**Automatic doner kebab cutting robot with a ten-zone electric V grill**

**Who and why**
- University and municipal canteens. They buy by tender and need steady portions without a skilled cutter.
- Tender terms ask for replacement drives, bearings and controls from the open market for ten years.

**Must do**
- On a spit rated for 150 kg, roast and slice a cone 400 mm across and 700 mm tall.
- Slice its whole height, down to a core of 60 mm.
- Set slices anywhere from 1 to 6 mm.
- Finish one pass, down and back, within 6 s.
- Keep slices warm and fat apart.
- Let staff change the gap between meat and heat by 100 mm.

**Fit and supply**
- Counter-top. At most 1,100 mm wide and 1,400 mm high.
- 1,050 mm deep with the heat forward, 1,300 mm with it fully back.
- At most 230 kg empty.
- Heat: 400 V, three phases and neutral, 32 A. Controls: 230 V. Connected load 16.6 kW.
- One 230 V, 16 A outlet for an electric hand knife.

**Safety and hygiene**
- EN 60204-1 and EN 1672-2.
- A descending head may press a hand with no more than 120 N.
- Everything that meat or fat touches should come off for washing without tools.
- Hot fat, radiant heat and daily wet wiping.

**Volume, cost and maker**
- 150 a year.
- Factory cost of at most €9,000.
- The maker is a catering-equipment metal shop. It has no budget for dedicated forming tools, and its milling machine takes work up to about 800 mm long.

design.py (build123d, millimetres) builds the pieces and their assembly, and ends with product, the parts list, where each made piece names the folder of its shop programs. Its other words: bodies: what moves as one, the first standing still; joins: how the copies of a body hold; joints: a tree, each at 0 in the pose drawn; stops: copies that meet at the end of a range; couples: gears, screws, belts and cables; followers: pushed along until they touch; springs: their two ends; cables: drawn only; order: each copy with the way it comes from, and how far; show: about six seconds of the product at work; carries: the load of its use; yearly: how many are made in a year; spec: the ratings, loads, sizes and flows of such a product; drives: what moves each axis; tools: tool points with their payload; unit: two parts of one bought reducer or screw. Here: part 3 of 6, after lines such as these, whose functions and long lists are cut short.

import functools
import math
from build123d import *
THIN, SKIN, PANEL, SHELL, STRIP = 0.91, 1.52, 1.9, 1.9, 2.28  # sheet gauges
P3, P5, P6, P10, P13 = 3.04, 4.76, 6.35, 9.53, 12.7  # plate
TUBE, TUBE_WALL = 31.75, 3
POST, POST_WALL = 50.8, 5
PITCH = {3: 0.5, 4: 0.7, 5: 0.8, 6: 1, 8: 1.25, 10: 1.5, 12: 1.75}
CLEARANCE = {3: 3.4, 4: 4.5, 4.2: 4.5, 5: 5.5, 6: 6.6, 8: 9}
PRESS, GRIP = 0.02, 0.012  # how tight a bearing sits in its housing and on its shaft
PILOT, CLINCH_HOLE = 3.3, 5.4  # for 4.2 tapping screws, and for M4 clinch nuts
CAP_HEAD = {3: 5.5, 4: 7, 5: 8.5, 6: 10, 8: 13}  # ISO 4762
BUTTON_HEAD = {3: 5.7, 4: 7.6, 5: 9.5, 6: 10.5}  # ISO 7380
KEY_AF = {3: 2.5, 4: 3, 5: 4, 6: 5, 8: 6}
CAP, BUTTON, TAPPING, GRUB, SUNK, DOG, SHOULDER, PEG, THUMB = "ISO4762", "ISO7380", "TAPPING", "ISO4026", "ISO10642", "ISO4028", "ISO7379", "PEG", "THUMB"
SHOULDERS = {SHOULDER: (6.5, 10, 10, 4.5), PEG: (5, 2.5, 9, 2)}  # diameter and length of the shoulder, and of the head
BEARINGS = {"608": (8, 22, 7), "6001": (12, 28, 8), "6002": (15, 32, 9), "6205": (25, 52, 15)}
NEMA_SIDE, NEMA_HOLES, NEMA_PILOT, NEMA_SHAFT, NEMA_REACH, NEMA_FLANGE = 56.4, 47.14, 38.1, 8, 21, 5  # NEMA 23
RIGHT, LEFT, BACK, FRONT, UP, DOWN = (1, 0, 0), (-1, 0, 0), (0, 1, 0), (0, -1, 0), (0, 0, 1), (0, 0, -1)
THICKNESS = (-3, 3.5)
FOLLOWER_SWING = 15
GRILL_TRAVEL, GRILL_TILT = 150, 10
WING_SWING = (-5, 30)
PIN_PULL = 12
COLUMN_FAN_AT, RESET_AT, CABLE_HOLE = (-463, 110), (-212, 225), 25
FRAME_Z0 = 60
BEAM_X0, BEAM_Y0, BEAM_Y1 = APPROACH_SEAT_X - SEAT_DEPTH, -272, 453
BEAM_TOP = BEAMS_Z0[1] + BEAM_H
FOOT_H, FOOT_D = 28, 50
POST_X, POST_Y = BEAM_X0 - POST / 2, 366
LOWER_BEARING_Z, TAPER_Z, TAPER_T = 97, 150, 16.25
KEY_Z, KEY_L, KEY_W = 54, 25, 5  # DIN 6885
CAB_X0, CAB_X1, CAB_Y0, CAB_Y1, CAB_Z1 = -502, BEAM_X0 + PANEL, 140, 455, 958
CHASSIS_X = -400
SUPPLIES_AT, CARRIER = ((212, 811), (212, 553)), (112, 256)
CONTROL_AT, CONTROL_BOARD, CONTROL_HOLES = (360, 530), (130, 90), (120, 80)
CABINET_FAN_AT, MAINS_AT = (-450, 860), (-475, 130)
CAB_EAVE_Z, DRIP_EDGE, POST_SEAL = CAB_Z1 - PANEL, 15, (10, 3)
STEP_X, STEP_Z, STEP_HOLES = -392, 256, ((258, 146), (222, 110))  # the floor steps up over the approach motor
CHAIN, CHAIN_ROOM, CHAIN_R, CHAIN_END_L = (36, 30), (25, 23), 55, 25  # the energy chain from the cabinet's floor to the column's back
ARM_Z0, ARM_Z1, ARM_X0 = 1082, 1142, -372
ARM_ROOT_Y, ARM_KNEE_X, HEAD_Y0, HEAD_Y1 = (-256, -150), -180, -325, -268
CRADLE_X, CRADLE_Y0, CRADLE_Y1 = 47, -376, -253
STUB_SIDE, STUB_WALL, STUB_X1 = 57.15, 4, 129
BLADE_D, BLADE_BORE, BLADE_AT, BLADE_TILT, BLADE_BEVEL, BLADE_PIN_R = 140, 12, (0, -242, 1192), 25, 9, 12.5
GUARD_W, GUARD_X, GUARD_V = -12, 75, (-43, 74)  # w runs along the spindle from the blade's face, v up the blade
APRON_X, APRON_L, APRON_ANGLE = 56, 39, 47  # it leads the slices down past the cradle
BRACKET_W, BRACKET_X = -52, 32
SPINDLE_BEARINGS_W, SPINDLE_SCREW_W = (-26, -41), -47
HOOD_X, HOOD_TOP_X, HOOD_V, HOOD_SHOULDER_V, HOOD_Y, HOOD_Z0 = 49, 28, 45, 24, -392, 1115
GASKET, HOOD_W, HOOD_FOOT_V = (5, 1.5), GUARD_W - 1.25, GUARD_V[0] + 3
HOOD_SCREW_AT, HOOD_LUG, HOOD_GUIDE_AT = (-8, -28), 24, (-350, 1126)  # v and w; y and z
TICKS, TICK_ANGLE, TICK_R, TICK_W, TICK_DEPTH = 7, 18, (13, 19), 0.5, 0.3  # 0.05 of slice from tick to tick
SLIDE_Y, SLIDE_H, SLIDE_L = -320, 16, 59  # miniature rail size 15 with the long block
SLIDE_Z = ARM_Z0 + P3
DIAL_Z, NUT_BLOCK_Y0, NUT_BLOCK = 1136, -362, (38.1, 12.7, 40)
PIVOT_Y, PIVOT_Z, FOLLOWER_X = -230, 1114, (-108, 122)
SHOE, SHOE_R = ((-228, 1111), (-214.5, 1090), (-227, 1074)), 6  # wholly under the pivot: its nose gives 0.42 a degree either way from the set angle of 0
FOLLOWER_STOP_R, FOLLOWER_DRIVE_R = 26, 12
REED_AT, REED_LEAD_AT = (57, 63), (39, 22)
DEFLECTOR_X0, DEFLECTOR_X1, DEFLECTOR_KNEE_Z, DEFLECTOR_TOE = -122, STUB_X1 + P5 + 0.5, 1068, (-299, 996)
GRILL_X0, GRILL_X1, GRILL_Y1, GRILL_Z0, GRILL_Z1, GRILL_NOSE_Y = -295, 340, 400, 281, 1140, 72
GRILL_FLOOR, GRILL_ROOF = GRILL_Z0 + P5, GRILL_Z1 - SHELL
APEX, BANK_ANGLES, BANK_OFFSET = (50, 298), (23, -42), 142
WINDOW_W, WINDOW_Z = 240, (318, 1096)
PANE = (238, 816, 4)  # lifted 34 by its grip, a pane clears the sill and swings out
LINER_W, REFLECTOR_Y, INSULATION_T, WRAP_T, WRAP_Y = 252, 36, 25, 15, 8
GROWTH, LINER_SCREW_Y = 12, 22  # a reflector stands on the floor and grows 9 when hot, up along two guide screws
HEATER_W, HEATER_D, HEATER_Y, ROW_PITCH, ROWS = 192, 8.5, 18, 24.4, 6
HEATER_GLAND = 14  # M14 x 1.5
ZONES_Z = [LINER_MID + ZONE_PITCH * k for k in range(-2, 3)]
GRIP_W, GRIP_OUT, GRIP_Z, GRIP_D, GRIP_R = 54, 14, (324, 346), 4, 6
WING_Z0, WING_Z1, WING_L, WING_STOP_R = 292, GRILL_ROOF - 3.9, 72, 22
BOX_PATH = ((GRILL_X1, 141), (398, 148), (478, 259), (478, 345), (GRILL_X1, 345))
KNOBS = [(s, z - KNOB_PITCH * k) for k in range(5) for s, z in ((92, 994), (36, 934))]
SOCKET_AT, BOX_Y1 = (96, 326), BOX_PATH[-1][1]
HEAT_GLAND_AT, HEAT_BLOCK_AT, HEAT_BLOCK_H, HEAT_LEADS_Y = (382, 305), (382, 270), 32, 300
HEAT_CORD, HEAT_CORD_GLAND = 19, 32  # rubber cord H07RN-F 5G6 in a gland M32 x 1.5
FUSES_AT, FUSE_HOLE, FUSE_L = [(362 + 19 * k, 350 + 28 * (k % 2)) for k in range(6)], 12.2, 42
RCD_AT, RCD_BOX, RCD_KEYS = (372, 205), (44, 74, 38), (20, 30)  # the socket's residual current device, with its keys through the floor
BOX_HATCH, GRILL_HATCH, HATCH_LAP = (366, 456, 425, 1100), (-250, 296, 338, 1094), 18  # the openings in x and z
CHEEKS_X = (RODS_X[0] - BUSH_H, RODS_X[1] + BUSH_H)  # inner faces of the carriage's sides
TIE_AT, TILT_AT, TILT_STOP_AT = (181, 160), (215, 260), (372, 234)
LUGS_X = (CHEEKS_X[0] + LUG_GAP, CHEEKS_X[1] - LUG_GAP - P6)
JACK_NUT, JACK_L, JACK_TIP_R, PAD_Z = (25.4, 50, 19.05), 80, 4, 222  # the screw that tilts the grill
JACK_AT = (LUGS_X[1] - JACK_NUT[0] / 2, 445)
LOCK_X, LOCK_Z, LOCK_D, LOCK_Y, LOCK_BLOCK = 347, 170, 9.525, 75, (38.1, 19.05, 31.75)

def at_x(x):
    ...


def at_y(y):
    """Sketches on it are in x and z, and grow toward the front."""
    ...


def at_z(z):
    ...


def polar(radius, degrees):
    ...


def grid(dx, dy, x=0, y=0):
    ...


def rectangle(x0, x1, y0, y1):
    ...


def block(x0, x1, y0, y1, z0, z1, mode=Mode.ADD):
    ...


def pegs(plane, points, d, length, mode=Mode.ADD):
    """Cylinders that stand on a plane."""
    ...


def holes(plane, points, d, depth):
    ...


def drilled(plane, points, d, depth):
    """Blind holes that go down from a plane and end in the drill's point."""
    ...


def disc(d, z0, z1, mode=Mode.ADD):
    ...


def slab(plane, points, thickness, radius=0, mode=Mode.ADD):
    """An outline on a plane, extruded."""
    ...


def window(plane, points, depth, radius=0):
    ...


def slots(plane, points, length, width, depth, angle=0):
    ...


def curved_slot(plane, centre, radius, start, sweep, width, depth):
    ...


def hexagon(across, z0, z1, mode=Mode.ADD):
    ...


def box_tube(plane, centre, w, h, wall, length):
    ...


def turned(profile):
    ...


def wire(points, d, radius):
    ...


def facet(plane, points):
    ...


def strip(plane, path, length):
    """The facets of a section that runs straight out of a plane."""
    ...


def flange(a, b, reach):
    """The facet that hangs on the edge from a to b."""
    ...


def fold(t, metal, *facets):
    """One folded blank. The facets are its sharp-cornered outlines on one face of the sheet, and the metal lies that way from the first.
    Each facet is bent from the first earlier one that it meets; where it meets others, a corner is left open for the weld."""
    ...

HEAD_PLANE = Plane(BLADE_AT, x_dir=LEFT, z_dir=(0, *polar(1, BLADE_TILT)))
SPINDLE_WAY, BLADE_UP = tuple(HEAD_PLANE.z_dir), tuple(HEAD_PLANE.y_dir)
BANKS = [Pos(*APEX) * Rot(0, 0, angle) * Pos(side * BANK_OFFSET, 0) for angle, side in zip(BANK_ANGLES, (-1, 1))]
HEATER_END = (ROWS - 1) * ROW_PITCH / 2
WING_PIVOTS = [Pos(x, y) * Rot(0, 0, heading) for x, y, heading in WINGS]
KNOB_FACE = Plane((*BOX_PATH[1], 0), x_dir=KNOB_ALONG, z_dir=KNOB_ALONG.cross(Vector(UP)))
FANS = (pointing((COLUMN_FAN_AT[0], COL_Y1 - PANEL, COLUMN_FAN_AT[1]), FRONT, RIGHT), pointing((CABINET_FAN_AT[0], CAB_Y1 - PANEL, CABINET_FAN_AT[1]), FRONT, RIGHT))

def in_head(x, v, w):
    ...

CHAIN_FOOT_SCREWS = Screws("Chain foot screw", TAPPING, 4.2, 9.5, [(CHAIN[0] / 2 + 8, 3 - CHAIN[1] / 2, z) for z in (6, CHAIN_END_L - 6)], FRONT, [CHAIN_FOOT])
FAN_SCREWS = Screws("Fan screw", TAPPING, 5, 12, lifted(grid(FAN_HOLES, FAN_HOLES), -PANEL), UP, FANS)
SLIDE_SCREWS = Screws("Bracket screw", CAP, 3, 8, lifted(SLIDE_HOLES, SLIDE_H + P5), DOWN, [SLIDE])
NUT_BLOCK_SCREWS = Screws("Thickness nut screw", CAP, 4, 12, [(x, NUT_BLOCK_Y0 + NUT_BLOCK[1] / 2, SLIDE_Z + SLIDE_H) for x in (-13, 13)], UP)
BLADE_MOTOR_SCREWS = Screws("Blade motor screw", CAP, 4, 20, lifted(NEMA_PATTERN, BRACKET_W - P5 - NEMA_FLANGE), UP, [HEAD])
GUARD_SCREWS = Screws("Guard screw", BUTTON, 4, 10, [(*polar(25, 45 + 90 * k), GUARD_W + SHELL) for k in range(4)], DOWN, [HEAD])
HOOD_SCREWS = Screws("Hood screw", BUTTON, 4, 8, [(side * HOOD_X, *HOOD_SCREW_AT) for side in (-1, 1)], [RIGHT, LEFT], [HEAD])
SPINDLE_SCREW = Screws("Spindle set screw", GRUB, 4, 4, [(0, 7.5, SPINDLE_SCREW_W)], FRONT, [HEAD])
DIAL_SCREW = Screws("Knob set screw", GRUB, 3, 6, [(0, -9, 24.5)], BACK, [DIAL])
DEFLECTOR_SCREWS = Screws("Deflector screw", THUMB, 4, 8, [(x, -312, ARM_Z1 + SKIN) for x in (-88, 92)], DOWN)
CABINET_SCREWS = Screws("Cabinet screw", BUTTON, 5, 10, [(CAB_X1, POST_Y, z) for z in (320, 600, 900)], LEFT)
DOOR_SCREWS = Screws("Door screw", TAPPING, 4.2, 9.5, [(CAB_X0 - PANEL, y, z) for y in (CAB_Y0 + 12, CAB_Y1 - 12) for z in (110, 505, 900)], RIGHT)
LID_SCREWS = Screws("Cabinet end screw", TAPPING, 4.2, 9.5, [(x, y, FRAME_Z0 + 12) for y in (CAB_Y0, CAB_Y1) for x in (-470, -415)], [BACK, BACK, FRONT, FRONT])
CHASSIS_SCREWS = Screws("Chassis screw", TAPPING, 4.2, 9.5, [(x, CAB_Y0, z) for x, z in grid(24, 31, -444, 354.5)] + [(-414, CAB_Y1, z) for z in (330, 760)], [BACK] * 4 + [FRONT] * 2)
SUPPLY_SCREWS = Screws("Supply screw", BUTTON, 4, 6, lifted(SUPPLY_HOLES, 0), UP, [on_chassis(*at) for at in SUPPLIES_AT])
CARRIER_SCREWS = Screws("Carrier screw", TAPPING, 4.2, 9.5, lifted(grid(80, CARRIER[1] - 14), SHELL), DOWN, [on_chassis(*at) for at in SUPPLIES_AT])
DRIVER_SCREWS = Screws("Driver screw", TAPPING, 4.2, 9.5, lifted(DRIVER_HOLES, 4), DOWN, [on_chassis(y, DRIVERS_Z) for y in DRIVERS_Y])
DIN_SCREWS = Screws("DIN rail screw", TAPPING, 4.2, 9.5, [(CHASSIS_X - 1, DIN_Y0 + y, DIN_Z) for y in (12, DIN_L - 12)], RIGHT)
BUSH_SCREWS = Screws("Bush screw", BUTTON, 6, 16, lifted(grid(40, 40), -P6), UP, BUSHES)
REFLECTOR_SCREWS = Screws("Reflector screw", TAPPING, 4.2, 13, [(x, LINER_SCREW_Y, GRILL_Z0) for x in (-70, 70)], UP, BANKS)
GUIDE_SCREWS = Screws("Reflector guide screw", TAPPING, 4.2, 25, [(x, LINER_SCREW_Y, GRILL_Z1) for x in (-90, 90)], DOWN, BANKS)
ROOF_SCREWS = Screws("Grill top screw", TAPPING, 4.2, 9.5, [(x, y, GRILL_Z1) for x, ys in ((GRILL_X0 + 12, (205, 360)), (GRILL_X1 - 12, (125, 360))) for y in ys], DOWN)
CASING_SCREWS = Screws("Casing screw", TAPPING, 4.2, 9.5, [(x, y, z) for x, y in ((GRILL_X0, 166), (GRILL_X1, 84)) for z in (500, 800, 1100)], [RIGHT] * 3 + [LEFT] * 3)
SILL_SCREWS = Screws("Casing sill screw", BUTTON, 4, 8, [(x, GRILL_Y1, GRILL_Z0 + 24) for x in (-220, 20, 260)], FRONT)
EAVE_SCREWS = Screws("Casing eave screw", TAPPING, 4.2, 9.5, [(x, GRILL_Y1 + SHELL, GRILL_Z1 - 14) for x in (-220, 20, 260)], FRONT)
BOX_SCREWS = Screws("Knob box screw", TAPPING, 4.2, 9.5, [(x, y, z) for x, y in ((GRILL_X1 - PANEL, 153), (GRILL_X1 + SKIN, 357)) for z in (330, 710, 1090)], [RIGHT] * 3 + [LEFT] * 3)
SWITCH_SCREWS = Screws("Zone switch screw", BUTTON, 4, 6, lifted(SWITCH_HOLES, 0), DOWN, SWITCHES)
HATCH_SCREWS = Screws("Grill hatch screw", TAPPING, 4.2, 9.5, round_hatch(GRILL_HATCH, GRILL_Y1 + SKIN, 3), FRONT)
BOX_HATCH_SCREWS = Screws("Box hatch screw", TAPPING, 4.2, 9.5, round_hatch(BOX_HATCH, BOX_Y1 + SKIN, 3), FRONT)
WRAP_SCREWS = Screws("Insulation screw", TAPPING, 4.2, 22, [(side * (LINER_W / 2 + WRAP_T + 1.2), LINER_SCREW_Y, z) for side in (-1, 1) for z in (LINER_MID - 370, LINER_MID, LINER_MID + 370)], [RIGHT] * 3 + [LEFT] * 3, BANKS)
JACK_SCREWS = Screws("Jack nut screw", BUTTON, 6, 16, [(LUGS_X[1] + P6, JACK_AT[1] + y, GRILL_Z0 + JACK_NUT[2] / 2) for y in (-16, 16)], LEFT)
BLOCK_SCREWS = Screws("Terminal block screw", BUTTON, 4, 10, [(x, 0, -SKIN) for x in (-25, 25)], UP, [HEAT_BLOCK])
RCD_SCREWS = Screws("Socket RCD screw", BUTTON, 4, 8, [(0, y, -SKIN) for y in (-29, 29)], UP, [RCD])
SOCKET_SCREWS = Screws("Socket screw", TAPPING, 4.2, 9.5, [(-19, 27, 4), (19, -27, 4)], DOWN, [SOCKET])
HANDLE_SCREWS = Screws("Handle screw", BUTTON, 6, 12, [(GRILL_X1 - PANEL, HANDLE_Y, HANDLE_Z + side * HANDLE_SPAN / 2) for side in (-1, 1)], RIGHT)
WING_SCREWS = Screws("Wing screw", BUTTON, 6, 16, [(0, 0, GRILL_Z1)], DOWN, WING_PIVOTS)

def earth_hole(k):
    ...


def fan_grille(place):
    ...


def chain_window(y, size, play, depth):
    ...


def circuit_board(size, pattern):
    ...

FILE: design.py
def make_head_stub():
    with BuildPart() as part:
        box_tube(at_x(CRADLE_X), (HEAD_Y0 + STUB_SIDE / 2, ARM_Z1 - STUB_SIDE / 2), STUB_SIDE, STUB_SIDE, STUB_WALL, STUB_X1 - CRADLE_X)
        DEFLECTOR_SCREWS.tap()
    return part.part


def make_pin_plate():
    with BuildPart() as part:
        slab(at_x(STUB_X1), rectangle(HEAD_Y0, PIVOT_Y + 18, ARM_Z1 - STUB_SIDE, ARM_Z1), P5, 3)
        holes(at_x(STUB_X1), [(PIVOT_Y, PIVOT_Z)], 14, P5)
    return part.part


PIN_COLLAR, SLEEVE_FLOOR, SLEEVE_L = 12, 45, 51  # the spring holds the follower in with 19 N
PIN_SLEEVE = [(5.05, 0, 0.3), (6.95, 0, 0.3), (6.95, P5), (10, P5), (10, SLEEVE_L, 1), (3.1, SLEEVE_L), (3.1, SLEEVE_FLOOR), (4.5, SLEEVE_FLOOR), (4.5, PIN_COLLAR + PIN_PULL), (5.05, PIN_COLLAR + PIN_PULL)]
PULL_PIN = [(0, -11.5), (3, -11.5, 0.8), (3, -6.8), (4.95, -6.8), (4.95, PIN_COLLAR), (3, PIN_COLLAR), (3, SLEEVE_L + 10, 0.7), (0, SLEEVE_L + 10)]


def make_pin_sleeve():
    with BuildPart() as part:
        turned(PIN_SLEEVE)
    return part.part


def make_pull_pin():
    with BuildPart() as part:
        turned(PULL_PIN)
    return part.part


def make_pin_spring():
    with BuildPart() as part:
        disc(8.4, 0, SLEEVE_FLOOR - PIN_COLLAR)
        disc(6.4, 0, SLEEVE_FLOOR - PIN_COLLAR, Mode.SUBTRACT)
    return part.part


def make_follower():
    top, nose, foot = (Vector(p) for p in SHOE)
    inward = [(b - a).normalized().cross(Vector(UP)) * STRIP for a, b in ((top, nose), (nose, foot))]
    heel = nose + (inward[0] + inward[1]) / (1 + inward[0].dot(inward[1]) / STRIP ** 2)
    with BuildPart() as part:
        with BuildSketch(at_x(FOLLOWER_X[0] + STRIP)):
            with BuildLine():
                FilletPolyline(top, nose, foot, radius=SHOE_R + STRIP)
                Line(foot, foot + inward[1])
                FilletPolyline(foot + inward[1], heel, top + inward[0], radius=SHOE_R)
                Line(top + inward[0], top)
            make_face()
        extrude(amount=FOLLOWER_X[1] - FOLLOWER_X[0] - 2 * STRIP, dir=RIGHT)
    return part.part


def make_follower_ear():
    _, (nose_y, nose_z), (_, foot_z) = SHOE
    with BuildPart() as part:
        slab(at_x(0), [(nose_y - 0.5, nose_z), (PIVOT_Y + 8, PIVOT_Z + 6), (PIVOT_Y - 2, PIVOT_Z + 14), (PIVOT_Y - 32, PIVOT_Z + 14), (PIVOT_Y - 32, PIVOT_Z - 14), (PIVOT_Y + 2, foot_z - 3)], STRIP, 3)
        holes(at_x(0), [(PIVOT_Y, PIVOT_Z)], 6.2, STRIP)
        holes(at_x(0), [(PIVOT_Y - FOLLOWER_DRIVE_R, PIVOT_Z)], 3.1, STRIP)  # drives the sensor
        curved_slot(at_x(0), (PIVOT_Y, PIVOT_Z), FOLLOWER_STOP_R, 180 - FOLLOWER_SWING, 2 * FOLLOWER_SWING, 4.4, STRIP)
    return part.part


def make_deflector():
    x0, x1, top, gap = DEFLECTOR_X0, DEFLECTOR_X1, ARM_Z1, HOOD_X + 4
    notch = [(gap, top), (gap, 1094), (100, 1094), (100, 1089), (gap, 1089), (gap, ARM_Z0 - 3)]
    with BuildPart() as part:
        fold(SKIN, FRONT, facet(at_y(HEAD_Y0), [(x0, DEFLECTOR_KNEE_Z), (x1, DEFLECTOR_KNEE_Z), (x1, top), *notch, *[(-x, z) for x, z in reversed(notch)], (x0, top)]),
             *strip(at_x(x0), [(HEAD_Y0, DEFLECTOR_KNEE_Z), DEFLECTOR_TOE], x1 - x0),
             flange((x0, HEAD_Y0, top), (-gap, HEAD_Y0, top), (0, 24, 0)), flange((gap, HEAD_Y0, top), (x1, HEAD_Y0, top), (0, 24, 0)))
        DEFLECTOR_SCREWS.clear()
    return part.part


CHEEK_FRONT = [(HEAD_Y0 - SKIN, DEFLECTOR_KNEE_Z), (DEFLECTOR_TOE[0] - SKIN, DEFLECTOR_TOE[1]), (-246, DEFLECTOR_TOE[1])]


def make_tall_cheek():
    with BuildPart() as part:
        slab(at_x(DEFLECTOR_X1), [(HEAD_Y0 - SKIN, ARM_Z1 + SKIN), *CHEEK_FRONT, (-210, 1024), (-208, 1229), (-248, 1229), (-303, 1152)], SKIN, 3)
        slots(at_x(DEFLECTOR_X1), [(PIVOT_Y + 15, PIVOT_Z)], 54, 24, SKIN)  # passes the pull pin
    return part.part


def make_short_cheek():
    with BuildPart() as part:
        slab(at_x(DEFLECTOR_X0), [(HEAD_Y0 - SKIN, ARM_Z0 - 2), *CHEEK_FRONT, (-225, 1024), (-225, ARM_Z0 - 2)], -SKIN, 3)
    return part.part


# ================================================================ cutting unit
SPINDLE_SEAT, SPINDLE_R = (BEARINGS["6002"][1] - PRESS) / 2, (BEARINGS["6002"][0] + GRIP) / 2
SPINDLE_HOUSING = [(SPINDLE_SEAT, BRACKET_W - 2.5, 0.4), (19, BRACKET_W - 2.5, 0.4), (19, BRACKET_W), (38, BRACKET_W, 0.4), (38, BRACKET_W + 16, 0.4), (30, BRACKET_W + 16), (30, GUARD_W, 0.4), (20.5, GUARD_W), (20.5, -9, 0.4), (17.5, -9, 0.5),
                   (17.5, -16), (SPINDLE_SEAT, -16, 0.4), (SPINDLE_SEAT, SPINDLE_BEARINGS_W[0]), (14, SPINDLE_BEARINGS_W[0]), (14, SPINDLE_BEARINGS_W[1] + 9), (SPINDLE_SEAT, SPINDLE_BEARINGS_W[1] + 9)]
SPINDLE = [(4.01, -51, 0.4), (SPINDLE_R, -51, 0.5), (SPINDLE_R, SPINDLE_BEARINGS_W[1] - 1.1), (7.15, SPINDLE_BEARINGS_W[1] - 1.1), (7.15, SPINDLE_BEARINGS_W[1]), (SPINDLE_R, SPINDLE_BEARINGS_W[1]), (SPINDLE_R, SPINDLE_BEARINGS_W[0] + 9),  # DIN 471 groove
           (10, SPINDLE_BEARINGS_W[0] + 9, 0.6), (10, -7), (15.8, -7, 0.4), (15.8, -SHELL, 0.3), (BLADE_BORE / 2 - 0.02, -SHELL), (BLADE_BORE / 2 - 0.02, -0.2, 0.3), (3, -0.2), (3, -14), (2.5, -14), (2.5, -16), (0, -16), (0, -33), (4.01, -33)]
BLADE_CLAMP = [(3.3, 0), (15.8, 0), (15.8, 4.5, 1), (6.72, 4.5), (3.3, 1.08)]  # ISO 10642 countersink
OUTER_COLLAR = CRADLE_Y0 - HOOD_Y - SKIN - THICKNESS[1]
INNER_COLLAR = CRADLE_Y0 - NUT_BLOCK_Y0 - THICKNESS[0]
THICKNESS_SCREW = [(0, -31), (3, -31, 0.7), (3, INNER_COLLAR - 2), (2.3, INNER_COLLAR - 2), (2.3, INNER_COLLAR), (6, INNER_COLLAR, 0.3), (6, -P3 - 0.06), (3.5, -P3 - 0.06), (3.5, 0.05), (6, 0.05), (6, OUTER_COLLAR, 0.3),
                   (2.985, OUTER_COLLAR), (2.985, 28, 0.5), (0, 28)]
THICKNESS_KNOB = [(3, 20, 0.3), (10, 20, 0.5), (10, 32, 1), (0, 32), (0, 29.5), (3, 29.5)]


def make_motor_bracket():
    z = SLIDE_Z + SLIDE_H
    toe = (z - in_head(0, 0, BRACKET_W).Z) / BLADE_UP[2]
    heel = [in_head(x, toe, BRACKET_W) for x in (-BRACKET_X, BRACKET_X)]
    with BuildPart() as part:
        fold(P5, UP, flange(*heel, (0, NUT_BLOCK_Y0 - 2 - heel[0].Y, 0)), flange(*heel, Vector(BLADE_UP) * (BRACKET_X - toe)))
        holes(HEAD_PLANE.offset(BRACKET_W), [(0, 0)], NEMA_PILOT + 0.3, -P5)  # NEMA 23
        for screws in (BLADE_MOTOR_SCREWS, SLIDE_SCREWS, NUT_BLOCK_SCREWS):
            screws.clear()
    return part.part


def make_thickness_nut():
    w, t, h = NUT_BLOCK
    with BuildPart() as part:
        block(-w / 2, w / 2, NUT_BLOCK_Y0, NUT_BLOCK_Y0 + t, SLIDE_Z + SLIDE_H + P5, SLIDE_Z + SLIDE_H + P5 + h)
        holes(at_y(NUT_BLOCK_Y0), [(0, DIAL_Z)], 6, -t)
        holes(at_x(0), [(NUT_BLOCK_Y0 + t / 2, DIAL_Z)], 4, w)  # the drag screw
        NUT_BLOCK_SCREWS.tap_blind()
    return part.part


def make_thickness_screw():
    with BuildPart() as part:
        turned(THICKNESS_SCREW)
    return part.part


def make_thickness_knob():
    with BuildPart() as part:
        turned(THICKNESS_KNOB)
        holes(at_y(0), [(0, 24.5)], DIAL_SCREW.d, 11)
        drilled(at_z(32), [(0, 7)], 2, 0.5)  # the index for the ticks
    return part.part


def make_spindle_housing():
    with BuildPart() as part:
        turned(SPINDLE_HOUSING)
        BLADE_MOTOR_SCREWS.tap(28, own=True)
        GUARD_SCREWS.tap_blind(own=True)
        holes(at_y(0), [(0, SPINDLE_SCREW_W)], 5.5, -40)  # for the set screw's key
    return part.part


def make_spindle():
    with BuildPart() as part:
        turned(SPINDLE)
        holes(at_y(0), [(0, SPINDLE_SCREW_W)], SPINDLE_SCREW.d, -8)
        holes(at_z(-7), [(BLADE_PIN_R, 0)], 3, 7)
    return part.part


def make_blade():
    with BuildPart() as part:
        turned([(BLADE_BORE / 2, -SHELL), (BLADE_D / 2 - SHELL / math.tan(math.radians(BLADE_BEVEL)), -SHELL), (BLADE_D / 2, 0), (BLADE_BORE / 2, 0)])
        holes(at_z(0), [(BLADE_PIN_R, 0)], 3.3, -SHELL)
    return part.part


def make_blade_clamp():
    with BuildPart() as part:
        turned(BLADE_CLAMP)
        holes(at_z(0), [(-BLADE_PIN_R, 0), (BLADE_PIN_R, 0)], 3.3, 4.5)  # the pin keeps it from turning, and a face spanner holds it
    return part.part


COVER_SCREW_AT = (47, -2)  # v, w


def make_blade_guard():
    x, (v0, v1) = GUARD_X, GUARD_V
    with BuildPart() as part:
        fold(SHELL, UP, facet(at_z(GUARD_W), [(-x, v0 + 14), (-x + 14, v0), (x - 14, v0), (x, v0 + 14), (x, v1), (-x, v1)]),
             *[flange((side * x, v0 + 20, GUARD_W), (side * x, v1, GUARD_W), (0, 0, 16)) for side in (-1, 1)],
             flange((-APRON_X, v0, GUARD_W), (APRON_X, v0, GUARD_W), (0, *polar(-APRON_L, APRON_ANGLE))))
        disc(41.4, GUARD_W, 0, Mode.SUBTRACT)
        GUARD_SCREWS.clear(own=True)
        holes(at_z(GUARD_W), [REED_LEAD_AT], 6, SHELL)
        holes(at_x(-GUARD_X), [COVER_SCREW_AT], CLINCH_HOLE, 2 * GUARD_X)
    return part.part


def make_hood_lug():
    v, w = HOOD_SCREW_AT
    with BuildPart() as part:
        slab(at_x(0), rectangle(v - HOOD_LUG / 2, v + HOOD_LUG / 2, GUARD_W - HOOD_LUG, GUARD_W), P5, 2)
        holes(at_x(0), [HOOD_SCREW_AT], HOOD_SCREWS.d, P5)
    return part.part


def make_blade_cover():
    v0, v1, w = -25, GUARD_V[1] + 1, 6
    with BuildPart() as part:
        fold(SKIN, UP, facet(at_z(w), rectangle(-GUARD_X, GUARD_X, v0, v1)), flange((-GUARD_X, v1, w), (GUARD_X, v1, w), (0, 0, GUARD_W - w)),
             *[facet(at_x(side * GUARD_X), [(v0, w), (v1, w), (v1, GUARD_W), (v0 + 8, GUARD_W), (v0, GUARD_W + 6)]) for side in (-1, 1)])
        holes(at_x(-GUARD_X - 2), [COVER_SCREW_AT], CLEARANCE[4], 2 * GUARD_X + 4)
    return part.part


def hood_tail(x, v):
    """Where the line along the hood at x and v meets its upright end."""
    return in_head(x, v, (HOOD_Y + SKIN - in_head(x, v, 0).Y) / SPINDLE_WAY[1])


HOOD_RIDGES = [(-HOOD_X, HOOD_SHOULDER_V), (-HOOD_TOP_X, HOOD_V), (HOOD_TOP_X, HOOD_V), (HOOD_X, HOOD_SHOULDER_V)]


def make_hood():
    roof = [[in_head(*a, HOOD_W), in_head(*b, HOOD_W), hood_tail(*b), hood_tail(*a)] for a, b in zip(HOOD_RIDGES, HOOD_RIDGES[1:])]
    sill, (y, z) = ARM_Z1 + 2.5, HOOD_GUIDE_AT
    sides = [[in_head(x, HOOD_SHOULDER_V, HOOD_W), hood_tail(x, HOOD_SHOULDER_V), (x, HOOD_Y + SKIN, HOOD_Z0), (x, HEAD_Y0 - 7, HOOD_Z0), (x, HEAD_Y0 - 7, sill), (x, -245, sill), in_head(x, HOOD_FOOT_V, HOOD_W)] for x in (-HOOD_X, HOOD_X)]
    with BuildPart() as part:
        fold(SKIN, DOWN, roof[1], roof[0], roof[2], *sides)
        HOOD_SCREWS.clear()
        slots(at_x(-HOOD_X), [(y - sum(THICKNESS) / 2, z)], THICKNESS[1] - THICKNESS[0] + 7, SHOULDERS[PEG][0] + 0.5, 2 * HOOD_X)
    return part.part


def make_hood_gasket():
    def rim(out):
        x, v, slant = HOOD_X + out, HOOD_V + out, out * math.tan(math.pi / 8)
        return [(-x, HOOD_FOOT_V), (-x, HOOD_SHOULDER_V + slant), (-HOOD_TOP_X - slant, v), (HOOD_TOP_X + slant, v), (x, HOOD_SHOULDER_V + slant), (x, HOOD_FOOT_V)]

    with BuildPart() as part:
        slab(at_z(GUARD_W), rim(GASKET[0] - SKIN) + rim(-SKIN)[::-1], -GASKET[1])
    return part.part


TICK_ANGLES = [90 + TICK_ANGLE * (k - (TICKS - 1) / 2) for k in range(TICKS)]


def make_hood_end(engraved=True):
    with BuildPart() as part:
        slab(at_y(HOOD_Y + SKIN), [(-HOOD_X, HOOD_Z0), *[(x, hood_tail(x, v).Z) for x, v in HOOD_RIDGES], (HOOD_X, HOOD_Z0)], SKIN, 2)
        holes(at_y(HOOD_Y + SKIN), [(0, DIAL_Z)], 6.6, SKIN)
        holes(at_y(HOOD_Y + SKIN), [(-18, HOOD_Z0 + 8), (18, HOOD_Z0 + 8)], 4.5, SKIN)
        for angle in TICK_ANGLES if engraved else ():
            x, z = polar(sum(TICK_R) / 2, angle)
            slots(at_y(HOOD_Y), [(x, DIAL_Z + z)], TICK_R[1] - TICK_R[0] + TICK_W, TICK_W, -TICK_DEPTH, angle)
    return part.part

# ================================================================ cabinet
def make_cabinet():
    notch, top = -380, CAB_EAVE_Z
    with BuildPart() as part:
        fold(PANEL, LEFT, facet(at_x(CAB_X1), rectangle(CAB_Y0, CAB_Y1, BEAM_TOP, top)),
             facet(at_y(CAB_Y0), [(CAB_X1, BEAM_TOP), (CAB_X1, top), (CAB_X0, top), (CAB_X0, FRAME_Z0), (notch, FRAME_Z0), (notch, BEAM_TOP)]),
             facet(at_y(CAB_Y1), rectangle(CAB_X0, CAB_X1, FRAME_Z0, top)),
             flange((CAB_X0, CAB_Y0, FRAME_Z0), (CAB_X0, CAB_Y0, top), (0, 20, 0)), flange((CAB_X0, CAB_Y1, FRAME_Z0), (CAB_X0, CAB_Y1, top), (0, -20, 0)))
        for screws in (CABINET_SCREWS, LID_SCREWS, CHASSIS_SCREWS, FAN_SCREWS):
            screws.clear()
        earth_hole(4)
        DOOR_SCREWS.tap()
        fan_grille(FANS[1])
        holes(at_y(CAB_Y1), [MAINS_AT], 25.3, PANEL)
        chain_window(CAB_Y0, CHAIN, 4, -PANEL)
        slots(at_y(CAB_Y0), [(-462, 222)], 60, 5, -PANEL)  # air inlet
    return part.part


def make_cabinet_door():
    with BuildPart() as part:
        slab(at_x(CAB_X0), rectangle(CAB_Y0 + 2, CAB_Y1 - 2, FRAME_Z0, CAB_EAVE_Z - 3), -PANEL, 3)
        DOOR_SCREWS.clear()
        slots(at_x(CAB_X0), [(y, 130 + 14 * k) for y in (245, 350) for k in range(6)], 80, 5, -PANEL)
    return part.part


def make_cabinet_roof():
    """It is welded tight on the walls, and its drip edge hangs over the door."""
    x0, near = CAB_X0 - PANEL - 0.5, POST / 2 + 0.6
    with BuildPart() as part:
        fold(PANEL, UP, facet(at_z(CAB_EAVE_Z), [(x0, CAB_Y0), (CAB_X1, CAB_Y0), (CAB_X1, POST_Y - near), (POST_X - near, POST_Y - near), (POST_X - near, POST_Y + near), (CAB_X1, POST_Y + near), (CAB_X1, CAB_Y1), (x0, CAB_Y1)]),
             flange((x0, CAB_Y0, CAB_EAVE_Z), (x0, CAB_Y1, CAB_EAVE_Z), (0, 0, -DRIP_EDGE)))
    return part.part


def make_post_seal():
    (rim, t), grip = POST_SEAL, POST / 2 - 1  # the post stretches it by a tenth of its rim
    with BuildPart() as part:
        slab(at_z(CAB_Z1), rectangle(POST_X - POST / 2 - rim, CAB_X1 + 3, POST_Y - POST / 2 - rim, POST_Y + POST / 2 + rim), t, 4)
        window(at_z(CAB_Z1), rectangle(POST_X - grip, POST_X + grip, POST_Y - grip, POST_Y + grip), t, POST_WALL)
    return part.part


def make_cabinet_floor():
    x0, y0, y1, near = CAB_X0 + PANEL + 0.3, CAB_Y0 + PANEL, CAB_Y1 - PANEL, POST / 2 + 0.6
    front, rear, edge = y0 + 0.5, y1 - 0.5, BEAM_X0 - 2.5
    with BuildPart() as part:
        fold(PANEL, UP, facet(at_z(FRAME_Z0), [(x0, y0 + 2), (x0 + 2, y0), (STEP_X - 6, y0), (STEP_X - 6, front), (STEP_X, front), (STEP_X, rear), (STEP_X - 6, rear), (STEP_X - 6, y1), (x0 + 2, y1), (x0, y1 - 2)]),
             *[flange((CAB_X0 + 14, y, FRAME_Z0), (-402, y, FRAME_Z0), (0, 0, 20)) for y in (y0, y1)],
             facet(at_x(STEP_X), rectangle(front, rear, FRAME_Z0, STEP_Z)),
             *[facet(at_z(STEP_Z), rectangle(STEP_X, edge, *span)) for span in ((front, POST_Y - near), (POST_Y + near, rear))])
        LID_SCREWS.tap()
        CHAIN_FOOT_SCREWS.tap()
        holes(at_x(STEP_X), STEP_HOLES, CABLE_HOLE, -PANEL)
    return part.part


def make_chassis():
    y0, y1, x = CAB_Y0 + PANEL, CAB_Y1 - PANEL, CHASSIS_X + SHELL
    with BuildPart() as part:
        fold(SHELL, LEFT, facet(at_x(x), [(y0, 290), (y1, 290), (y1, 790), (y1 - 30, 790), (y1 - 30, 940), (y0, 940)]),
             flange((x, y0, 290), (x, y0, 420), (-68, 0, 0)), flange((x, y1, 290), (x, y1, 790), (-26, 0, 0)))
        for screws in (CHASSIS_SCREWS, DRIVER_SCREWS, DIN_SCREWS, CARRIER_SCREWS):
            screws.tap()
        holes(at_x(CHASSIS_X), [(p.position.Y, p.position.Z) for p in SUPPLY_SCREWS.places], 10, SHELL)  # room for the screws' heads
        earth_hole(0)
        holes(at_x(CHASSIS_X), grid(*CONTROL_HOLES, *CONTROL_AT), 4.2, SHELL)  # clinch standoffs
    return part.part


def make_supply_carrier():
    w, h = CARRIER
    with BuildPart() as part:
        slab(at_z(0), rectangle(-w / 2, w / 2, -h / 2, h / 2), SHELL, 4)
        SUPPLY_SCREWS.clear(own=True)
        CARRIER_SCREWS.clear(own=True)
    return part.part


def make_control_board():
    with BuildPart() as part:
        circuit_board(CONTROL_BOARD, CONTROL_HOLES)
    return part.part


# ================================================================ grill carriage
def carriage_side(x, rear):
    y, z = TILT_AT
    front = [(y + 21, z + 7), (y + 11, z + 17), (y - 11, z + 17), (y - 21, z + 7), (y - 21, 186), (160, 186), (140, 149), (98, 149), (98, 94), (266, 94)]
    slab(at_x(x), front + rear, P6, 4)
    BUSH_SCREWS.clear()
    holes(at_x(x), [TILT_AT], 10.3, P6)


def make_left_side():
    with BuildPart() as part:
        carriage_side(CHEEKS_X[0] - P6, [(266, 149), (TILT_AT[0] + 21, 186)])
    return part.part


def make_right_side():
    (y, z), (stop_y, stop_z), end = TILT_AT, TILT_STOP_AT, JACK_AT[1] + 15
    with BuildPart() as part:
        carriage_side(CHEEKS_X[1], [(300, 124), (404, 140), (404, 172), (end, 200), (end, PAD_Z - P6), (394, PAD_Z - P6), (394, stop_z + 14), (346, stop_z + 14), (290, 220), (290, 170), (y + 21, 170)])
        curved_slot(at_x(CHEEKS_X[1]), TILT_AT, math.dist(TILT_AT, TILT_STOP_AT), math.degrees(math.atan2(stop_z - z, stop_y - y)) - GRILL_TILT, GRILL_TILT, 10.4, P6)
    return part.part


def make_jack_pad():
    x, y = JACK_AT
    with BuildPart() as part:
        slab(at_z(PAD_Z), rectangle(x - 12, CHEEKS_X[1] + P6, y - 19, y + 11), -P6, 3)
    return part.part


def make_carriage_tie():
    with BuildPart() as part:
        box_tube(at_x(CHEEKS_X[0]), TIE_AT, TUBE, TUBE, TUBE_WALL, CHEEKS_X[1] - CHEEKS_X[0])
        holes(at_z(TIE_AT[1]), [(0, TIE_AT[0])], 4.5, -TUBE)  # vent
    return part.part


def make_lock_lug():
    with BuildPart() as part:
        slab(at_y(TIE_AT[0]), rectangle(CHEEKS_X[1] + P6, LOCK_X + 10, LOCK_Z - 10, LOCK_Z + 10), P6, 1)
        holes(at_y(TIE_AT[0]), [(LOCK_X, LOCK_Z)], 9.6, P6)
    return part.part


def make_lock_bar():
    with BuildPart() as part:
        pegs(at_y(TIE_AT[0]), [(LOCK_X, LOCK_Z)], LOCK_D, TIE_AT[0] - LOCK_Y + GRILL_TRAVEL + 20)
    return part.part


# ================================================================ grill
def on_bank(side, x=None, y=None, out=0):
    """The point of a bank's face, or of a line that far in front of it, at this x or y."""
    slope = math.tan(math.radians(BANK_ANGLES[side]))
    y0 = APEX[1] - out * math.hypot(1, slope)
    return (x, y0 + slope * (x - APEX[0])) if y is None else (APEX[0] + (y - y0) / slope, y)


def grill_plan(rear):
    return [(GRILL_X0, rear), on_bank(0, x=GRILL_X0, out=1), on_bank(0, x=APEX[0], out=1), on_bank(1, y=GRILL_NOSE_Y - 1, out=1), (GRILL_X1, GRILL_NOSE_Y - 1), (GRILL_X1, rear)]


def wing_plane(side, z):
    """In it a wing runs along x, with its tabs toward y, on either side of the grill."""
    return Plane(WING_PIVOTS[side] * Pos(0, 0, z) * Rot(180 * (1 - side), 0, 0))


def wing_ears(z, t):
    for side, way in enumerate((-1, 1)):
        slab(wing_plane(side, z), [(-30, 26), (-18, -11), (34, -11), (34, 26)], way * t, 8)


def make_grill_floor():
    rear = GRILL_Y1 - PANEL
    with BuildPart() as part:
        fold(P5, UP, facet(at_z(GRILL_Z0), grill_plan(rear)), flange((GRILL_X0 + 16, rear, GRILL_Z0), (GRILL_X1 - 16, rear, GRILL_Z0), (0, 0, 34)))
        wing_ears(GRILL_Z0, P5)
        for side, way in enumerate((-1, 1)):
            holes(wing_plane(side, GRILL_Z0), [(0, 0), (WING_STOP_R, 0)], 8.1, way * P5)
        earth_hole(3)
        REFLECTOR_SCREWS.clear()
        SILL_SCREWS.tap()
    return part.part


def make_grill_top():
    with BuildPart() as part:
        fold(SHELL, UP, facet(at_z(GRILL_ROOF), grill_plan(GRILL_Y1)), flange((GRILL_X0, GRILL_Y1, GRILL_ROOF), (GRILL_X1, GRILL_Y1, GRILL_ROOF), (0, 0, -20)))
        wing_ears(GRILL_ROOF, SHELL)
        for screws in (ROOF_SCREWS, EAVE_SCREWS, WING_SCREWS):
            screws.clear()
        GUIDE_SCREWS.tap()
    return part.part


def grill_lug(x, rear):
    y, z = TILT_AT
    slab(at_x(x), [(y - 20, GRILL_Z0), (y - 20, z - 12), (y - 8, z - 20), *rear], P6, 2)
    holes(at_x(x), [TILT_AT], 8, P6)


def make_left_lug():
    with BuildPart() as part:
        grill_lug(LUGS_X[0], [(TILT_AT[0] + 12, TILT_AT[1] - 20), (TILT_AT[0] + 60, GRILL_Z0)])
    return part.part


def make_right_lug():
    end, top = JACK_AT[1] + JACK_NUT[1] / 2, GRILL_Z0 + JACK_NUT[2]
    with BuildPart() as part:
        grill_lug(LUGS_X[1], [(330, TILT_AT[1] - 20), (356, 218), (388, 218), (400, 252), (430, 266), (end, 278), (end, top), (GRILL_Y1 + 8, top), (GRILL_Y1 + 8, GRILL_Z0)])
        holes(at_x(LUGS_X[1]), [TILT_STOP_AT], 8, P6)
        JACK_SCREWS.clear()
    return part.part


def make_jack_nut():
    (x, y), (w, length, h) = JACK_AT, JACK_NUT
    with BuildPart() as part:
        block(x - w / 2, x + w / 2, y - length / 2, y + length / 2, GRILL_Z0, GRILL_Z0 + h)
        holes(at_z(GRILL_Z0), [JACK_AT], 10, h)
        JACK_SCREWS.tap_blind()
    return part.part


def make_grill_front():
    x0, x1 = GRILL_X0 + PANEL, GRILL_X1 - PANEL
    corner = on_bank(0, x=x0)
    with BuildPart() as part:
        fold(PANEL, RIGHT, *strip(at_z(GRILL_FLOOR), [(x0, corner[1] + 23), corner, APEX, on_bank(1, y=GRILL_NOSE_Y), (x1, GRILL_NOSE_Y), (x1, GRILL_NOSE_Y + 20)], GRILL_ROOF - GRILL_FLOOR))
        for bank in BANKS:
            face = Plane(bank * Plane.XZ.location)
            window(face, rectangle(-WINDOW_W / 2, WINDOW_W / 2, *WINDOW_Z), -PANEL, 3)
        CASING_SCREWS.tap()
    return part.part


def make_pane_channel():
    x, y = PANE[0] / 2 + 1, PANEL + PANE[2] + 0.5
    with BuildPart() as part:
        fold(THIN, BACK, *strip(at_z((GRILL_FLOOR - GRILL_ROOF) / 2 + 4), [(x + 16, PANEL), (x + 6, PANEL), (x - 0.5, y), (x - 8, y)], GRILL_ROOF - GRILL_FLOOR - 8))
    return part.part


GRIP_END, GRIP_THREAD = PANEL + PANE[2] + 5, 15
PANE_GRIP = [(-GRIP_W / 2, GRIP_END, GRIP_Z[0]), (-GRIP_W / 2, -GRIP_OUT, GRIP_Z[0]), (-GRIP_W / 2, -GRIP_OUT, GRIP_Z[1]), (GRIP_W / 2, -GRIP_OUT, GRIP_Z[1]), (GRIP_W / 2, -GRIP_OUT, GRIP_Z[0]), (GRIP_W / 2, GRIP_END, GRIP_Z[0])]


def make_pane_grip():
    with BuildPart() as part:
        wire(PANE_GRIP, GRIP_D, GRIP_R)
    return part.part


HEATER_HOLES = [(-HEATER_W / 2, z + end * HEATER_END) for z in ZONES_Z for end in (-1, 1)]


def make_reflector():
    half, y = LINER_W / 2, REFLECTOR_Y
    z0, z1 = GRILL_FLOOR, GRILL_ROOF - GROWTH
    with BuildPart() as part:
        fold(SKIN, FRONT, facet(at_y(y), rectangle(-half, half, z0, z1)), *[flange((x, y, z0 + 8), (x, y, z1 - 8), (0, -27, 0)) for x in (-half, half)],
             *[flange((10 - half, y, z), (half - 10, y, z), (0, -26, 0)) for z in (z0, z1)])
        holes(at_y(y), HEATER_HOLES, HEATER_GLAND + 0.5, SKIN)
        for screws, d in ((REFLECTOR_SCREWS, PILOT), (GUIDE_SCREWS, 7)):
            holes(at_z(z0), [(p.position.X, p.position.Y) for p in screws.own], d, z1 - z0)
        WRAP_SCREWS.tap(own=True)
    return part.part


def make_grill_casing():
    top = GRILL_ROOF - GRILL_FLOOR
    with BuildPart() as part:
        fold(PANEL, RIGHT, *strip(at_z(GRILL_FLOOR), [(GRILL_X0, on_bank(0, x=GRILL_X0)[1] + 5), (GRILL_X0, GRILL_Y1), (GRILL_X1, GRILL_Y1), (GRILL_X1, GRILL_NOSE_Y + 3)], top),
             flange((GRILL_X0, 190, GRILL_ROOF), (GRILL_X0, 375, GRILL_ROOF), (20, 0, 0)), flange((GRILL_X1, 110, GRILL_ROOF), (GRILL_X1, 375, GRILL_ROOF), (-20, 0, 0)))
        block(GRILL_X0, GRILL_X1, GRILL_Y1 - 6, GRILL_Y1, GRILL_ROOF - 2.5, GRILL_ROOF, Mode.SUBTRACT)  # under the top's bend
        for screws in (CASING_SCREWS, SILL_SCREWS, HANDLE_SCREWS):
            screws.clear()
        EAVE_SCREWS.tap()
        ROOF_SCREWS.tap()
        for places, d in ((BOX_SCREWS.places[:3], CLEARANCE[4.2]), (BOX_SCREWS.places[3:], PILOT)):
            holes(at_x(GRILL_X1), [(p.position.Y, p.position.Z) for p in places], d, -PANEL)
        holes(at_x(GRILL_X1), [(HEAT_LEADS_Y, z) for z in ZONES_Z], CABLE_HOLE, -PANEL)  # the heaters' leads
        window(at_y(GRILL_Y1), rectangle(*GRILL_HATCH), PANEL, 8)
        HATCH_SCREWS.tap()
    return part.part


def hatch(opening, y, screws):
    x0, x1, z0, z1 = opening
    slab(at_y(y), rectangle(x0 - HATCH_LAP, x1 + HATCH_LAP, z0 - HATCH_LAP, z1 + HATCH_LAP), -SKIN, 6)
    screws.clear()


def make_grill_hatch():
    with BuildPart() as part:
        hatch(GRILL_HATCH, GRILL_Y1, HATCH_SCREWS)
        slots(at_y(GRILL_Y1), [(x, z + 14 * k) for x in (-140, 23, 186) for z in (356, 1034) for k in range(4)], 120, 5, -SKIN)
    return part.part


def make_box_hatch():
    with BuildPart() as part:
        hatch(BOX_HATCH, BOX_Y1, BOX_HATCH_SCREWS)
        slots(at_y(BOX_Y1), [(sum(BOX_HATCH[:2]) / 2, z + 14 * k) for z in (442, 1054) for k in range(3)], 70, 5, -SKIN)
    return part.part


def make_heat_shield():
    x0, x1, y = GRILL_HATCH[0] + 18, GRILL_HATCH[1] - 18, GRILL_Y1
    with BuildPart() as part:
        fold(SKIN, FRONT, *strip(at_z(GRILL_HATCH[2] + 6), [(x0 - 14, y), (x0, y), (x0, y - 13), (x1, y - 13), (x1, y), (x1 + 14, y)], GRILL_HATCH[3] - GRILL_HATCH[2] - 12))
    return part.part


def make_wing():
    half, face, root, heel, cut = (WING_Z1 - WING_Z0) / 2, -14, -12, 34, 30
    with BuildPart() as part:
        fold(SKIN, BACK, facet(at_y(face), [(root, -half), (WING_L, -half), (WING_L, half - cut), (heel + 4, half), (root, half)]),
             flange((WING_L, face, -half), (WING_L, face, half - cut), (0, 14, 0)),
             *[facet(at_z(z), [(root, face), (heel, face), (heel, 10), (heel - 8, 18), (root + 8, 18), (root, 8)]) for z in (-half, half)])
        for z, way in ((-half, SKIN), (half, -SKIN)):
            holes(at_z(z), [(0, 0)], 6.3, way)
            curved_slot(at_z(z), (0, 0), WING_STOP_R, WING_SWING[0], WING_SWING[1] - WING_SWING[0], 6.3, way)
    return part.part


WING_PIN = [(0, GRILL_Z0), (4, GRILL_Z0, 0.4), (4, GRILL_FLOOR), (6, GRILL_FLOOR), (6, WING_Z0, 0.3), (3, WING_Z0), (3, WING_Z0 + 10, 1), (0, WING_Z0 + 10)]


def make_wing_pin():
    with BuildPart() as part:
        turned(WING_PIN)
    return part.part


def make_knob_box():
    z0, (first, *_, last) = GRILL_Z0 + SKIN, BOX_PATH
    height = GRILL_Z1 - SKIN - z0
    with BuildPart() as part:
        fold(SKIN, RIGHT, *strip(at_z(z0), [(GRILL_X1, first[1] + 20), *BOX_PATH[:-1], (GRILL_X1 + SKIN, last[1]), (GRILL_X1 + SKIN, last[1] + 20)], height))
        holes(KNOB_FACE, KNOBS, 10, -SKIN)
        holes(KNOB_FACE, [SOCKET_AT], 40, -SKIN)
        SWITCH_SCREWS.clear()
        window(at_y(BOX_Y1), rectangle(*BOX_HATCH), SKIN, 8)
        holes(at_y(BOX_Y1), FUSES_AT, FUSE_HOLE, SKIN)
        holes(at_y(BOX_Y1), [HEAT_GLAND_AT], HEAT_CORD_GLAND + 0.3, SKIN)
        BOX_HATCH_SCREWS.tap()
        SOCKET_SCREWS.tap()
        for places, d in ((BOX_SCREWS.places[:3], PILOT), (BOX_SCREWS.places[3:], CLEARANCE[4.2])):
            holes(at_x(GRILL_X1), [(p.position.Y, p.position.Z) for p in places], d, SKIN)
    return part.part


def make_box_top():
    with BuildPart() as part:
        slab(at_z(GRILL_Z1), BOX_PATH, -SKIN, 2 * SKIN)
    return part.part


def make_box_floor():
    with BuildPart() as part:
        slab(at_z(GRILL_Z0), BOX_PATH, SKIN, 2 * SKIN)
        BLOCK_SCREWS.clear()
        RCD_SCREWS.clear()
        (x, y), (w, length) = RCD_AT, RCD_KEYS
        window(at_z(GRILL_Z0), rectangle(x - w / 2 - 0.5, x + w / 2 + 0.5, y - length / 2 - 0.5, y + length / 2 + 0.5), SKIN, 2)
        earth_hole(2)
    return part.part


# ================================================================ bought: fasteners and bearings
@functools.cache
def make_screw(kind, d, length):
    if kind == THUMB:
        return make_thumb_screw()
    r = d / 2
    shank = [(0, -length), (0.4, -length), (r, 3.4 - length)] if kind == TAPPING else [(0, -length), (r, -length, 0.6 * PITCH[d])]
    with BuildPart() as part:
        if kind == TAPPING:
            turned(shank + [(r, 0), (4, 0), (4, 2), (2.6, 3.49), (0, 3.49)])
            for angle in (0, 90):
                slots(at_z(3.49), [(0, 0)], 4.4, 0.9, -1.8, angle)
        elif kind == CAP:
            turned(shank + [(r, 0), (CAP_HEAD[d] / 2, 0), (CAP_HEAD[d] / 2, d, 0.1 * d), (0, d)])
            hexagon(KEY_AF[d], 0.45 * d, d, Mode.SUBTRACT)
        elif kind == BUTTON:
            rim, top = BUTTON_HEAD[d] / 2, 0.55 * d
            with BuildSketch(Plane.XZ):
                with BuildLine():
                    Polyline((0.4 * d, top), (0, top), (0, -length), (r - 0.6 * PITCH[d], -length), (r, 0.6 * PITCH[d] - length), (r, 0), (rim, 0), (rim, 0.08 * d))
                    RadiusArc((rim, 0.08 * d), (0.4 * d, top), -1.1 * d)
                make_face()
            revolve(axis=Axis.Z)
            hexagon(0.6 * d, 0.2 * d, top, Mode.SUBTRACT)
        elif kind == SUNK:
            turned(shank + [(r, -0.62 * d), (1.12 * d, 0), (0, 0)])
            hexagon(4, -0.4 * d, 0, Mode.SUBTRACT)
        elif kind in SHOULDERS:
            pin, long, head, high = SHOULDERS[kind]
            turned(shank + [(r, 0), (pin / 2, 0), (pin / 2, long), (head / 2, long), (head / 2, long + high, 0.4), (0, long + high)])
            hexagon(0.6 * d, long + high - 2, long + high, Mode.SUBTRACT)
        else:
            turned(([(0, -length), (d / 3, -length, 0.3), (d / 3, r - length), (r, r - length)] if kind == DOG else shank) + [(r, 0), (0, 0)])
            hexagon(d / 2, -0.4 * d, 0, Mode.SUBTRACT)
    return part.part


def make_nut(d, across, height):
    with BuildPart() as part:
        hexagon(across, 0, height)
        disc(d, 0, height, Mode.SUBTRACT)
    return part.part


def make_ring(bore, outside, height):
    with BuildPart() as part:
        disc(outside, 0, height)
        disc(bore, 0, height, Mode.SUBTRACT)
    return part.part


def make_spring_pin(d, length):  # ISO 8752, as fitted
    wall, lead = d / 5, d / 5
    with BuildPart() as part:
        turned([(d / 2 - wall, 0), (d / 2 - wall / 2, 0), (d / 2, lead), (d / 2, length - lead), (d / 2 - wall / 2, length), (d / 2 - wall, length)])
        block(-0.06 * d, 0.06 * d, -d, 0, 0, length, Mode.SUBTRACT)
    return part.part


def make_clinch_nut():
    with BuildPart() as part:
        turned([(2, -0.9), (CLINCH_HOLE / 2, -0.9), (CLINCH_HOLE / 2, 0), (3.95, 0), (3.95, 2), (2, 2)])
    return part.part


def make_drag_screw():
    with BuildPart() as part:
        turned([(0, 0), (1, 0, 0.15), (1, 1), (2, 1, 0.4), (2, 10, 0.4), (0, 10)])
        hexagon(2, 7.5, 10, Mode.SUBTRACT)
    return part.part


def make_ball(d):
    with BuildPart() as part:
        Sphere(d / 2)
    return part.part


def make_inner_ring(size):
    bore, outside, width = BEARINGS[size]
    return make_ring(bore, bore + 0.32 * (outside - bore), width)


def make_outer_ring(size):
    bore, outside, width = BEARINGS[size]
    return make_ring(bore + 0.32 * (outside - bore) + 0.6, outside, width)


def make_taper_cup():
    with BuildPart() as part:
        turned([(20.5, 0), (26, 0, 0.7), (26, 13), (23.7, 13)])
    return part.part


def make_taper_cone():
    with BuildPart() as part:
        turned([(12.5, 1.25), (20.75, 1.25), (23.65, 13), (19, TAPER_T), (12.5, TAPER_T, 0.7)])
    return part.part


def make_seal(bore, outside):
    r0, r1 = bore / 2, outside / 2
    with BuildPart() as part:
        turned([(r0, 0), (r1, 0, 0.4), (r1, 7, 0.6), (r1 - 1.8, 7), (r1 - 1.8, 1.8), (r0 + 2.5, 1.8), (r0 + 2.5, 6), (r0, 5), (r0 + 1, 2)])
    return part.part


def make_circlip(groove, width, t):  # DIN 471
    r = groove / 2
    with BuildPart() as part:
        pegs(at_z(0), [(0, 0.2 * width)], groove + 1.6 * width, t)
        lugs = [(side * 1.3 * width, -math.sqrt((r + 0.7 * width) ** 2 - (1.3 * width) ** 2)) for side in (-1, 1)]
        pegs(at_z(0), lugs, 1.3 * width, t)
        holes(at_z(0), lugs, 0.6 * width, t)
        disc(groove, 0, t, Mode.SUBTRACT)
        block(-0.6 * width, 0.6 * width, -2 * r, 0, 0, t, Mode.SUBTRACT)
    return part.part


def make_shaft_key():
    with BuildPart() as part:
        with BuildSketch(at_x(4)):
            with Locations((0, KEY_Z)):
                SlotOverall(KEY_L, KEY_W, rotation=90)
        extrude(amount=KEY_W)
    return part.part


def make_shoulder_screw():
    with BuildPart() as part:
        turned([(0, -13), (4, -13, 0.7), (4, 0), (5, 0), (5, 10), (8, 10), (8, 17, 0.7), (0, 17)])
        hexagon(5, 13, 17, Mode.SUBTRACT)
    return part.part


def make_thumb_screw():
    with BuildPart() as part:
        turned([(0, -8), (2, -8, 0.4), (2, 0), (4, 0), (4, 6), (8, 6, 0.4), (8, 9.5, 0.4), (0, 9.5)])
    return part.part


def make_wing_screw():
    with BuildPart() as part:
        turned([(0, -16), (4, -16, 0.7), (4, 0), (8, 0), (6.25, 10), (0, 10)])
        slab(at_y(2), [(-7, 1), (7, 1), (19.5, 10), (19.5, 20), (10, 20), (3, 8), (-3, 8), (-10, 20), (-19.5, 20), (-19.5, 10)], 4, 3)
    return part.part


def make_star_knob(across, d, length, tip=0):  # DIN 6336; tip is the radius of a rounded end
    hub, height = 0.36 * across, 0.65 * across
    with BuildPart() as part:
        if tip:
            with Locations((0, 0, tip - length)):
                Sphere(tip)
        turned([(0, tip - length), (d / 2, tip - length, 0.6), (d / 2, 0), (hub / 2, 0), (hub / 2, height / 2), (across / 2, 0.62 * height), (across / 2, height, 2), (0, height)])
        holes(at_z(0), [polar(0.56 * across, 360 * k / 7) for k in range(7)], 0.28 * across, height)
    return part.part


def make_ball_knob():
    with BuildPart() as part:
        with Locations((0, 0, 10)):
            Sphere(12.5)
        disc(25, -3, 0, Mode.SUBTRACT)
        disc(6, 0, 12, Mode.SUBTRACT)
    return part.part


def make_foot_stud():
    with BuildPart() as part:
        turned([(0, -17), (5, -17), (5, 0), (6, 0), (6, 50, 1), (0, 50)])
        hexagon(17, -7, 0)
    return part.part


def make_foot_base():
    with BuildPart() as part:
        turned([(0, -FOOT_H), (FOOT_D / 2, -FOOT_H), (FOOT_D / 2, 5 - FOOT_H, 1), (12, -13), (10, -9), (5, -9), (5, -17), (0, -17)])
    return part.part
